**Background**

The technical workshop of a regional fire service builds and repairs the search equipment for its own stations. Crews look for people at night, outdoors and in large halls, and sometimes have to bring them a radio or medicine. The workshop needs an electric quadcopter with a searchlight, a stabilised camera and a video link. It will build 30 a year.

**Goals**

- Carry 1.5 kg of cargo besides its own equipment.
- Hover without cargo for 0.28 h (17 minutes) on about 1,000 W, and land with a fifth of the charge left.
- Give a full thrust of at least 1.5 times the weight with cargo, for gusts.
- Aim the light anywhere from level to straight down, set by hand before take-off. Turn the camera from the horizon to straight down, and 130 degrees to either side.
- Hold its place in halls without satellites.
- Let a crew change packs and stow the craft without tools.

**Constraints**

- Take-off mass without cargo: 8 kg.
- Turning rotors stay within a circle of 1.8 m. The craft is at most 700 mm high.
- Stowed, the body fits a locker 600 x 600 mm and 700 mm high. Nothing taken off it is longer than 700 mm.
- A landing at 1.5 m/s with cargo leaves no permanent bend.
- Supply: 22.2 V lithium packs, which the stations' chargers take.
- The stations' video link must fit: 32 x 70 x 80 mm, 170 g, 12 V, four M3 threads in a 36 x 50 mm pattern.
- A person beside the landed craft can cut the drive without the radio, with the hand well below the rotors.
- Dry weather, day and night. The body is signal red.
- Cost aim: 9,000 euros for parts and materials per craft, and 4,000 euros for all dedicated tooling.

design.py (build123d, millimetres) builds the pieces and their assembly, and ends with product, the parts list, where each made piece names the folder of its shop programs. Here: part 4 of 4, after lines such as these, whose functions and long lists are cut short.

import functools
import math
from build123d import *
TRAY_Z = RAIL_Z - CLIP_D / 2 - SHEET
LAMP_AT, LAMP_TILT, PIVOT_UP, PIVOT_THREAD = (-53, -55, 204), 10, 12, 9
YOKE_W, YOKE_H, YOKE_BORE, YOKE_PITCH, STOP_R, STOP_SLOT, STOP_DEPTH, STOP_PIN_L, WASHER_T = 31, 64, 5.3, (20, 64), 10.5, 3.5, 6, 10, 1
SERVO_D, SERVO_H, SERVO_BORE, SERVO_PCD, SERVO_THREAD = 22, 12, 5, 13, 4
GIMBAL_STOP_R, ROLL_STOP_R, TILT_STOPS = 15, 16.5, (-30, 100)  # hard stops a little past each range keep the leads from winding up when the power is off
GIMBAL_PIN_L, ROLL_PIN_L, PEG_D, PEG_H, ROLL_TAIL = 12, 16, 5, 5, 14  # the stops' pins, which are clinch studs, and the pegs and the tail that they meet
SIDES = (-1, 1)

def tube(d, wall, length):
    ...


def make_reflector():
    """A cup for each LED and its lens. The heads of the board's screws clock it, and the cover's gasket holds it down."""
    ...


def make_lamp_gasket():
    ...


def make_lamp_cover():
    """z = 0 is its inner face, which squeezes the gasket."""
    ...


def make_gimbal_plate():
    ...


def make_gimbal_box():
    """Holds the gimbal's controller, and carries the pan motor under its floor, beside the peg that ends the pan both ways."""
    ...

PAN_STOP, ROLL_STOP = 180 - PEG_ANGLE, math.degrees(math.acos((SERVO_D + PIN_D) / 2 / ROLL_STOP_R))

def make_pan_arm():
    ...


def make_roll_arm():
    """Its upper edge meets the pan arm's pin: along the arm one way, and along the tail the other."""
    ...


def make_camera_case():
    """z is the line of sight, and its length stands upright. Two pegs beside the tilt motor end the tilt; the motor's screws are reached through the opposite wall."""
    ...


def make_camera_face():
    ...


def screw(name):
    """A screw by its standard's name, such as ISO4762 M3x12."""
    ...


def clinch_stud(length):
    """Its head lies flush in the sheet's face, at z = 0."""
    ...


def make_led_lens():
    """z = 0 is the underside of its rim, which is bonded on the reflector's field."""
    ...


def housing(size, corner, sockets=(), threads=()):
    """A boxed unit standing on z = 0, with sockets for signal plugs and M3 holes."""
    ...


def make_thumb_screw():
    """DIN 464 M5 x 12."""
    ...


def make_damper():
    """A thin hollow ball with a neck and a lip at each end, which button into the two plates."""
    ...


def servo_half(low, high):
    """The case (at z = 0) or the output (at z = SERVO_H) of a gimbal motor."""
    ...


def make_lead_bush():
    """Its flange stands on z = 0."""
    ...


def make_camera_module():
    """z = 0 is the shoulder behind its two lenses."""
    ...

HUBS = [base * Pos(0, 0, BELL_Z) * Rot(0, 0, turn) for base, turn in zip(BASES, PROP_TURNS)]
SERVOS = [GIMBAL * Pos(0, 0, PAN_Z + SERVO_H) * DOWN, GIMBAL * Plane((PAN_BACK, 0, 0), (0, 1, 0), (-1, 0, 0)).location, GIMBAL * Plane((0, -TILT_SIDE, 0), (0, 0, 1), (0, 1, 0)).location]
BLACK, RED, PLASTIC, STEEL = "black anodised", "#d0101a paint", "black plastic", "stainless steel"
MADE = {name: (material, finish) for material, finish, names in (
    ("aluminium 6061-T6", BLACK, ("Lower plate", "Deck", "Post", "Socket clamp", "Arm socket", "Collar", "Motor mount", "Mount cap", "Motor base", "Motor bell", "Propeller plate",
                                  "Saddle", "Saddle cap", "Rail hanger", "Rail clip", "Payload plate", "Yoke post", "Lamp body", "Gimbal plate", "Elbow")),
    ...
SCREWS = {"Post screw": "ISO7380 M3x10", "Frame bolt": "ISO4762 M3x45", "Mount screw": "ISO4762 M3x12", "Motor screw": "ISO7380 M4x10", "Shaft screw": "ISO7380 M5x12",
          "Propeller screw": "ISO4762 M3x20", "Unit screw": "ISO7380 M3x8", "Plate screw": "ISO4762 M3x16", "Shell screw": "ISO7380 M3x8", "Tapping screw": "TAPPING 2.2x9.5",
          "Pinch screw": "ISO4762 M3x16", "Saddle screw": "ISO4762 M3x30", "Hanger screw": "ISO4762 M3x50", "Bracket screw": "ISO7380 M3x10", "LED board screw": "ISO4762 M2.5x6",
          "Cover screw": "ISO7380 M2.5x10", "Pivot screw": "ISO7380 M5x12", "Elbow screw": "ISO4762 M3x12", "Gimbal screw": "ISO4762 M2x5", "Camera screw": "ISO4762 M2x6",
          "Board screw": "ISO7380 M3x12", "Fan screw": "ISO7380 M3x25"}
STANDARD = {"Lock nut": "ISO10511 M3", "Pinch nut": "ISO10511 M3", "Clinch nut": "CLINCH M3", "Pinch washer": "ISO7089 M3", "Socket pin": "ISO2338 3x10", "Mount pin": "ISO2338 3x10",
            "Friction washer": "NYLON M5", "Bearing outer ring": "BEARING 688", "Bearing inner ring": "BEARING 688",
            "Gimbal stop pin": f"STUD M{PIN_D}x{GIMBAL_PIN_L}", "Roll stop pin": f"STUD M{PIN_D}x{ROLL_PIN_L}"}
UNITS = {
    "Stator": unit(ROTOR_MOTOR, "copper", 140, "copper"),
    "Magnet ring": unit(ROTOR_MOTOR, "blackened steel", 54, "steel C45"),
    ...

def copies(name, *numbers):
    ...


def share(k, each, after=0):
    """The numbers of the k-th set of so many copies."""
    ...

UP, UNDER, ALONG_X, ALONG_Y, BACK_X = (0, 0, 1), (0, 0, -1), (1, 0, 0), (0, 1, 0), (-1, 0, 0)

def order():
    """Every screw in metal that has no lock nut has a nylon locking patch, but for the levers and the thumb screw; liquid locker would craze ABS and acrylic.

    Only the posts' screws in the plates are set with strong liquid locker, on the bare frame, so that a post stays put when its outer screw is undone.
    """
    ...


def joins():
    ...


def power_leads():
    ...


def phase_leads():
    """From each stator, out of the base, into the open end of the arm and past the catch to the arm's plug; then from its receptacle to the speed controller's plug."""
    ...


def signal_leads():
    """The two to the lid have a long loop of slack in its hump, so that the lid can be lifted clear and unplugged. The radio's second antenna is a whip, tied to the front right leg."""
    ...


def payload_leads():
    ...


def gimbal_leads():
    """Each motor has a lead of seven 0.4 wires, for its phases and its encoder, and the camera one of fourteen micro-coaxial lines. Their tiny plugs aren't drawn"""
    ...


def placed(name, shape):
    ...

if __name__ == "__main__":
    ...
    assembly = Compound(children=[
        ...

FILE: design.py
        *placed("Reflector", make_reflector()),  # Reflector
        *placed("LED lens", make_led_lens()),  # LED lens
        *placed("Lamp gasket", make_lamp_gasket()),  # Lamp gasket
        *placed("Lamp cover", make_lamp_cover()),  # Lamp cover
        *placed("Cover screw", screw(SCREWS["Cover screw"])),  # Cover screw
        *placed("Friction washer", tube(10, 2.35, WASHER_T)),  # Friction washer
        *placed("Thumb screw", make_thumb_screw()),  # Thumb screw
        *placed("Pivot screw", screw(SCREWS["Pivot screw"])),  # Pivot screw
        *placed("Damper", make_damper()),  # Damper
        *placed("Gimbal plate", make_gimbal_plate()),  # Gimbal plate
        *placed("Gimbal controller", housing((22, 22, 4), 1.5)),  # Gimbal controller
        *placed("Gimbal box", make_gimbal_box()),  # Gimbal box
        *placed("Gimbal motor case", servo_half(0, 4.8)),  # Gimbal motor case
        *placed("Gimbal motor output", servo_half(5, SERVO_H)),  # Gimbal motor output
        *placed("Gimbal screw", screw(SCREWS["Gimbal screw"])),  # Gimbal screw
        *placed("Camera screw", screw(SCREWS["Camera screw"])),  # Camera screw
        *placed("Lead bush", make_lead_bush()),  # Lead bush
        *placed("Pan arm", make_pan_arm()),  # Pan arm
        *placed("Roll arm", make_roll_arm()),  # Roll arm
        *placed("Gimbal stop pin", clinch_stud(GIMBAL_PIN_L)),  # Gimbal stop pin
        *placed("Roll stop pin", clinch_stud(ROLL_PIN_L)),  # Roll stop pin
        *placed("Camera case", make_camera_case()),  # Camera case
        *placed("Camera face", make_camera_face()),  # Camera face
        *placed("Camera module", make_camera_module()),  # Camera module
    ])

    def rotor(k):
        n = k + 1
        return [*[f"{name}-{n}" for name in ("Magnet ring", "Motor bell", "Bearing spacer", "Bell spacer", "Motor shaft", "Shaft washer", "Shaft screw", "Propeller plate")], f"Propeller {('CCW', 'CW')[k % 2]}-{k // 2 + 1}",
                *copies("Bearing inner ring", *share(k, 2)), *copies("Propeller screw", *share(k, 2))]

    def spin(turns):
        return {f"rotor {k + 1}": 360 * turns * (-1) ** k for k in range(4)}

    product = {
        "name": "Quadcopter with searchlight and gimbal camera",
        "yearly": 30,
        "balances": True,
        "pieces": {**{name: {"folder": name.lower().replace(" ", "_"), "material": material, "finish": finish} for name, (material, finish) in MADE.items()},
                   **{name: {"bought": size, "finish": STEEL} for name, size in SCREWS.items()}, **{name: {"bought": size} for name, size in STANDARD.items()}, **UNITS},
        "bodies": {
            "frame": ["Lower plate-1"],
            **{f"rotor {k + 1}": rotor(k) for k in range(4)},
            "pan": ["Gimbal motor output-1", "Pan arm-1", "Gimbal stop pin-1", "Roll stop pin-1", "Gimbal motor case-2", *copies("Gimbal screw", 3, 4, 7, 8), *copies("Lead bush", 1, 2)],
            "roll": ["Gimbal motor output-2", "Roll arm-1", "Gimbal stop pin-2", "Gimbal motor case-3", *copies("Gimbal screw", 5, 6, 9, 10), *copies("Lead bush", 3, 4)],
            "camera": ["Gimbal motor output-3", "Camera case-1", "Camera face-1", "Camera module-1", *copies("Camera screw")],
            "lamp": [copy for name in ("Lamp body", "Stop pin", "Lead seal", "LED board", "LED board screw", "Reflector", "LED lens", "Lamp gasket", "Lamp cover", "Cover screw", "Friction washer",
                                       "Thumb screw", "Pivot screw") for copy in copies(name)]},
        "joins": joins(),
        "joints": [
            *[{"name": f"rotor {k + 1}", "type": "hinge", "on": "frame", "moves": f"rotor {k + 1}", "at": list(HUBS[k].position), "axis": UP} for k in range(4)],
            {"name": "camera pan", "type": "hinge", "on": "frame", "moves": "pan", "at": list(SERVOS[0].position), "axis": UP, "range": [-150, 150]},
            {"name": "camera roll", "type": "hinge", "on": "pan", "moves": "roll", "at": list(SERVOS[1].position), "axis": ALONG_X, "range": [-35, 35]},
            {"name": "camera tilt", "type": "hinge", "on": "roll", "moves": "camera", "at": list(SERVOS[2].position), "axis": [0, -1, 0], "range": [-20, 90]},
            {"name": "lamp tilt", "type": "hinge", "on": "frame", "moves": "lamp", "at": LAMP_AT, "axis": [0, -1, 0], "range": [-LAMP_TILT, 90 - LAMP_TILT], "holds_by": ["Friction washer-3", "Lamp yoke-1"]}],
        "stops": [
            *[{"joint": "lamp tilt", "at": end, "between": ["Stop pin-1", "Lamp yoke-1"]} for end in (-LAMP_TILT, 90 - LAMP_TILT)],
            *[{"joint": "camera pan", "at": i * PAN_STOP, "between": ["Gimbal stop pin-1", "Gimbal box-1"]} for i in SIDES],
            *[{"joint": "camera roll", "at": i * ROLL_STOP, "between": ["Roll stop pin-1", "Roll arm-1"]} for i in SIDES],
            *[{"joint": "camera tilt", "at": end, "between": ["Gimbal stop pin-2", "Camera case-1"]} for end in TILT_STOPS]],
        "drives": [
            *[{"joint": f"rotor {n}", "by": [f"Stator-{n}", f"Magnet ring-{n}"], "rated": 0.7, "peak": 1.1, "speed": 4650 * 6, "brake": False} for n in range(1, 5)],
            *[{"joint": f"camera {axis}", "by": [f"Gimbal motor case-{n}", f"Gimbal motor output-{n}"], "rated": 0.015, "peak": 0.03, "speed": 90, "brake": False}
              for n, axis in enumerate(("pan", "roll", "tilt"), 1)]],
        "tools": [{"on": "Payload plate-1", "at": [0, 0, TRAY_Z], "payload_kg": 1.5}],
        # 22.2 V, 45 A in hover and 120 A at peak: two protected packs in parallel, by XT90 plugs and 10 AWG, soldered at the sockets' cups, to the power board, where each pack has an 80 A fuse ahead of the main switch of four MOSFETs.
        #   The stop button's break contact feeds their gates by a lead of its own: pressed, or with that lead broken, drives and all rails are dead, whatever the flight controller does. Packs are changed with it pressed.
        #   Released, it first lets a fifth MOSFET charge the rail's capacitors through 1.2 ohm, with 21 A at most; the main switch closes about 30 ms later.
        #   Each rotor motor: its own 60 A speed controller, fed by 14 AWG and an XT60 plug; three 16 AWG phases by an MR60 plug, and an MT60 plug that mates as the arm slides home;
        #   a signal lead from the flight controller. No encoders or brakes.
        # 5 V, 2 x 1 A: two fused converters on the power board, by the avionics lead to the flight controller, with the current and voltage signals and the lamp's switching line.
        #   The flight controller feeds and reads the radio (a coaxial lead to each antenna), the satellite receiver with its compass, the flow sensor, and the arming button.
        # 12 V, 3 A: a fused converter on the power board, by four leads with a fuse each to lamp (0.9 A, switched), video link (0.5 A), gimbal controller (1 A, with its serial line) and fan (0.15 A).
        #   The gimbal controller has a lead to each of its three motors and their encoders, and one to the camera, through the hollow shafts; a lead takes the video on to the link.
        "cables": power_leads() + phase_leads() + signal_leads() + payload_leads() + gimbal_leads(),
        "order": order(),
        "show": [
            {"move": spin(2), "seconds": 1.2},
            {"light": True, "move": {**spin(6), "lamp tilt": 45, "camera tilt": 50}, "seconds": 1.2, "steady": True},
            {"move": {**spin(10), "camera pan": 90, "camera roll": 20}, "seconds": 1.2, "steady": True},
            {"move": {**spin(14), "camera pan": -90, "camera roll": -20, "camera tilt": 80}, "seconds": 1.2, "steady": True},
            {"move": {**spin(18), "camera pan": 0, "camera roll": 0, "camera tilt": 0, "lamp tilt": 0}, "seconds": 1.2, "steady": True}],
        "spec": {"grams": 8000, "volts": 22.2, "watts": 1000, "run_hours": 0.28,
                 "loads": [*[{"on": f"Motor mount-{n}", "newtons": 44, "way": UP} for n in range(1, 5)], {"on": "Payload plate-1", "newtons": 15, "way": UNDER}]},
    }
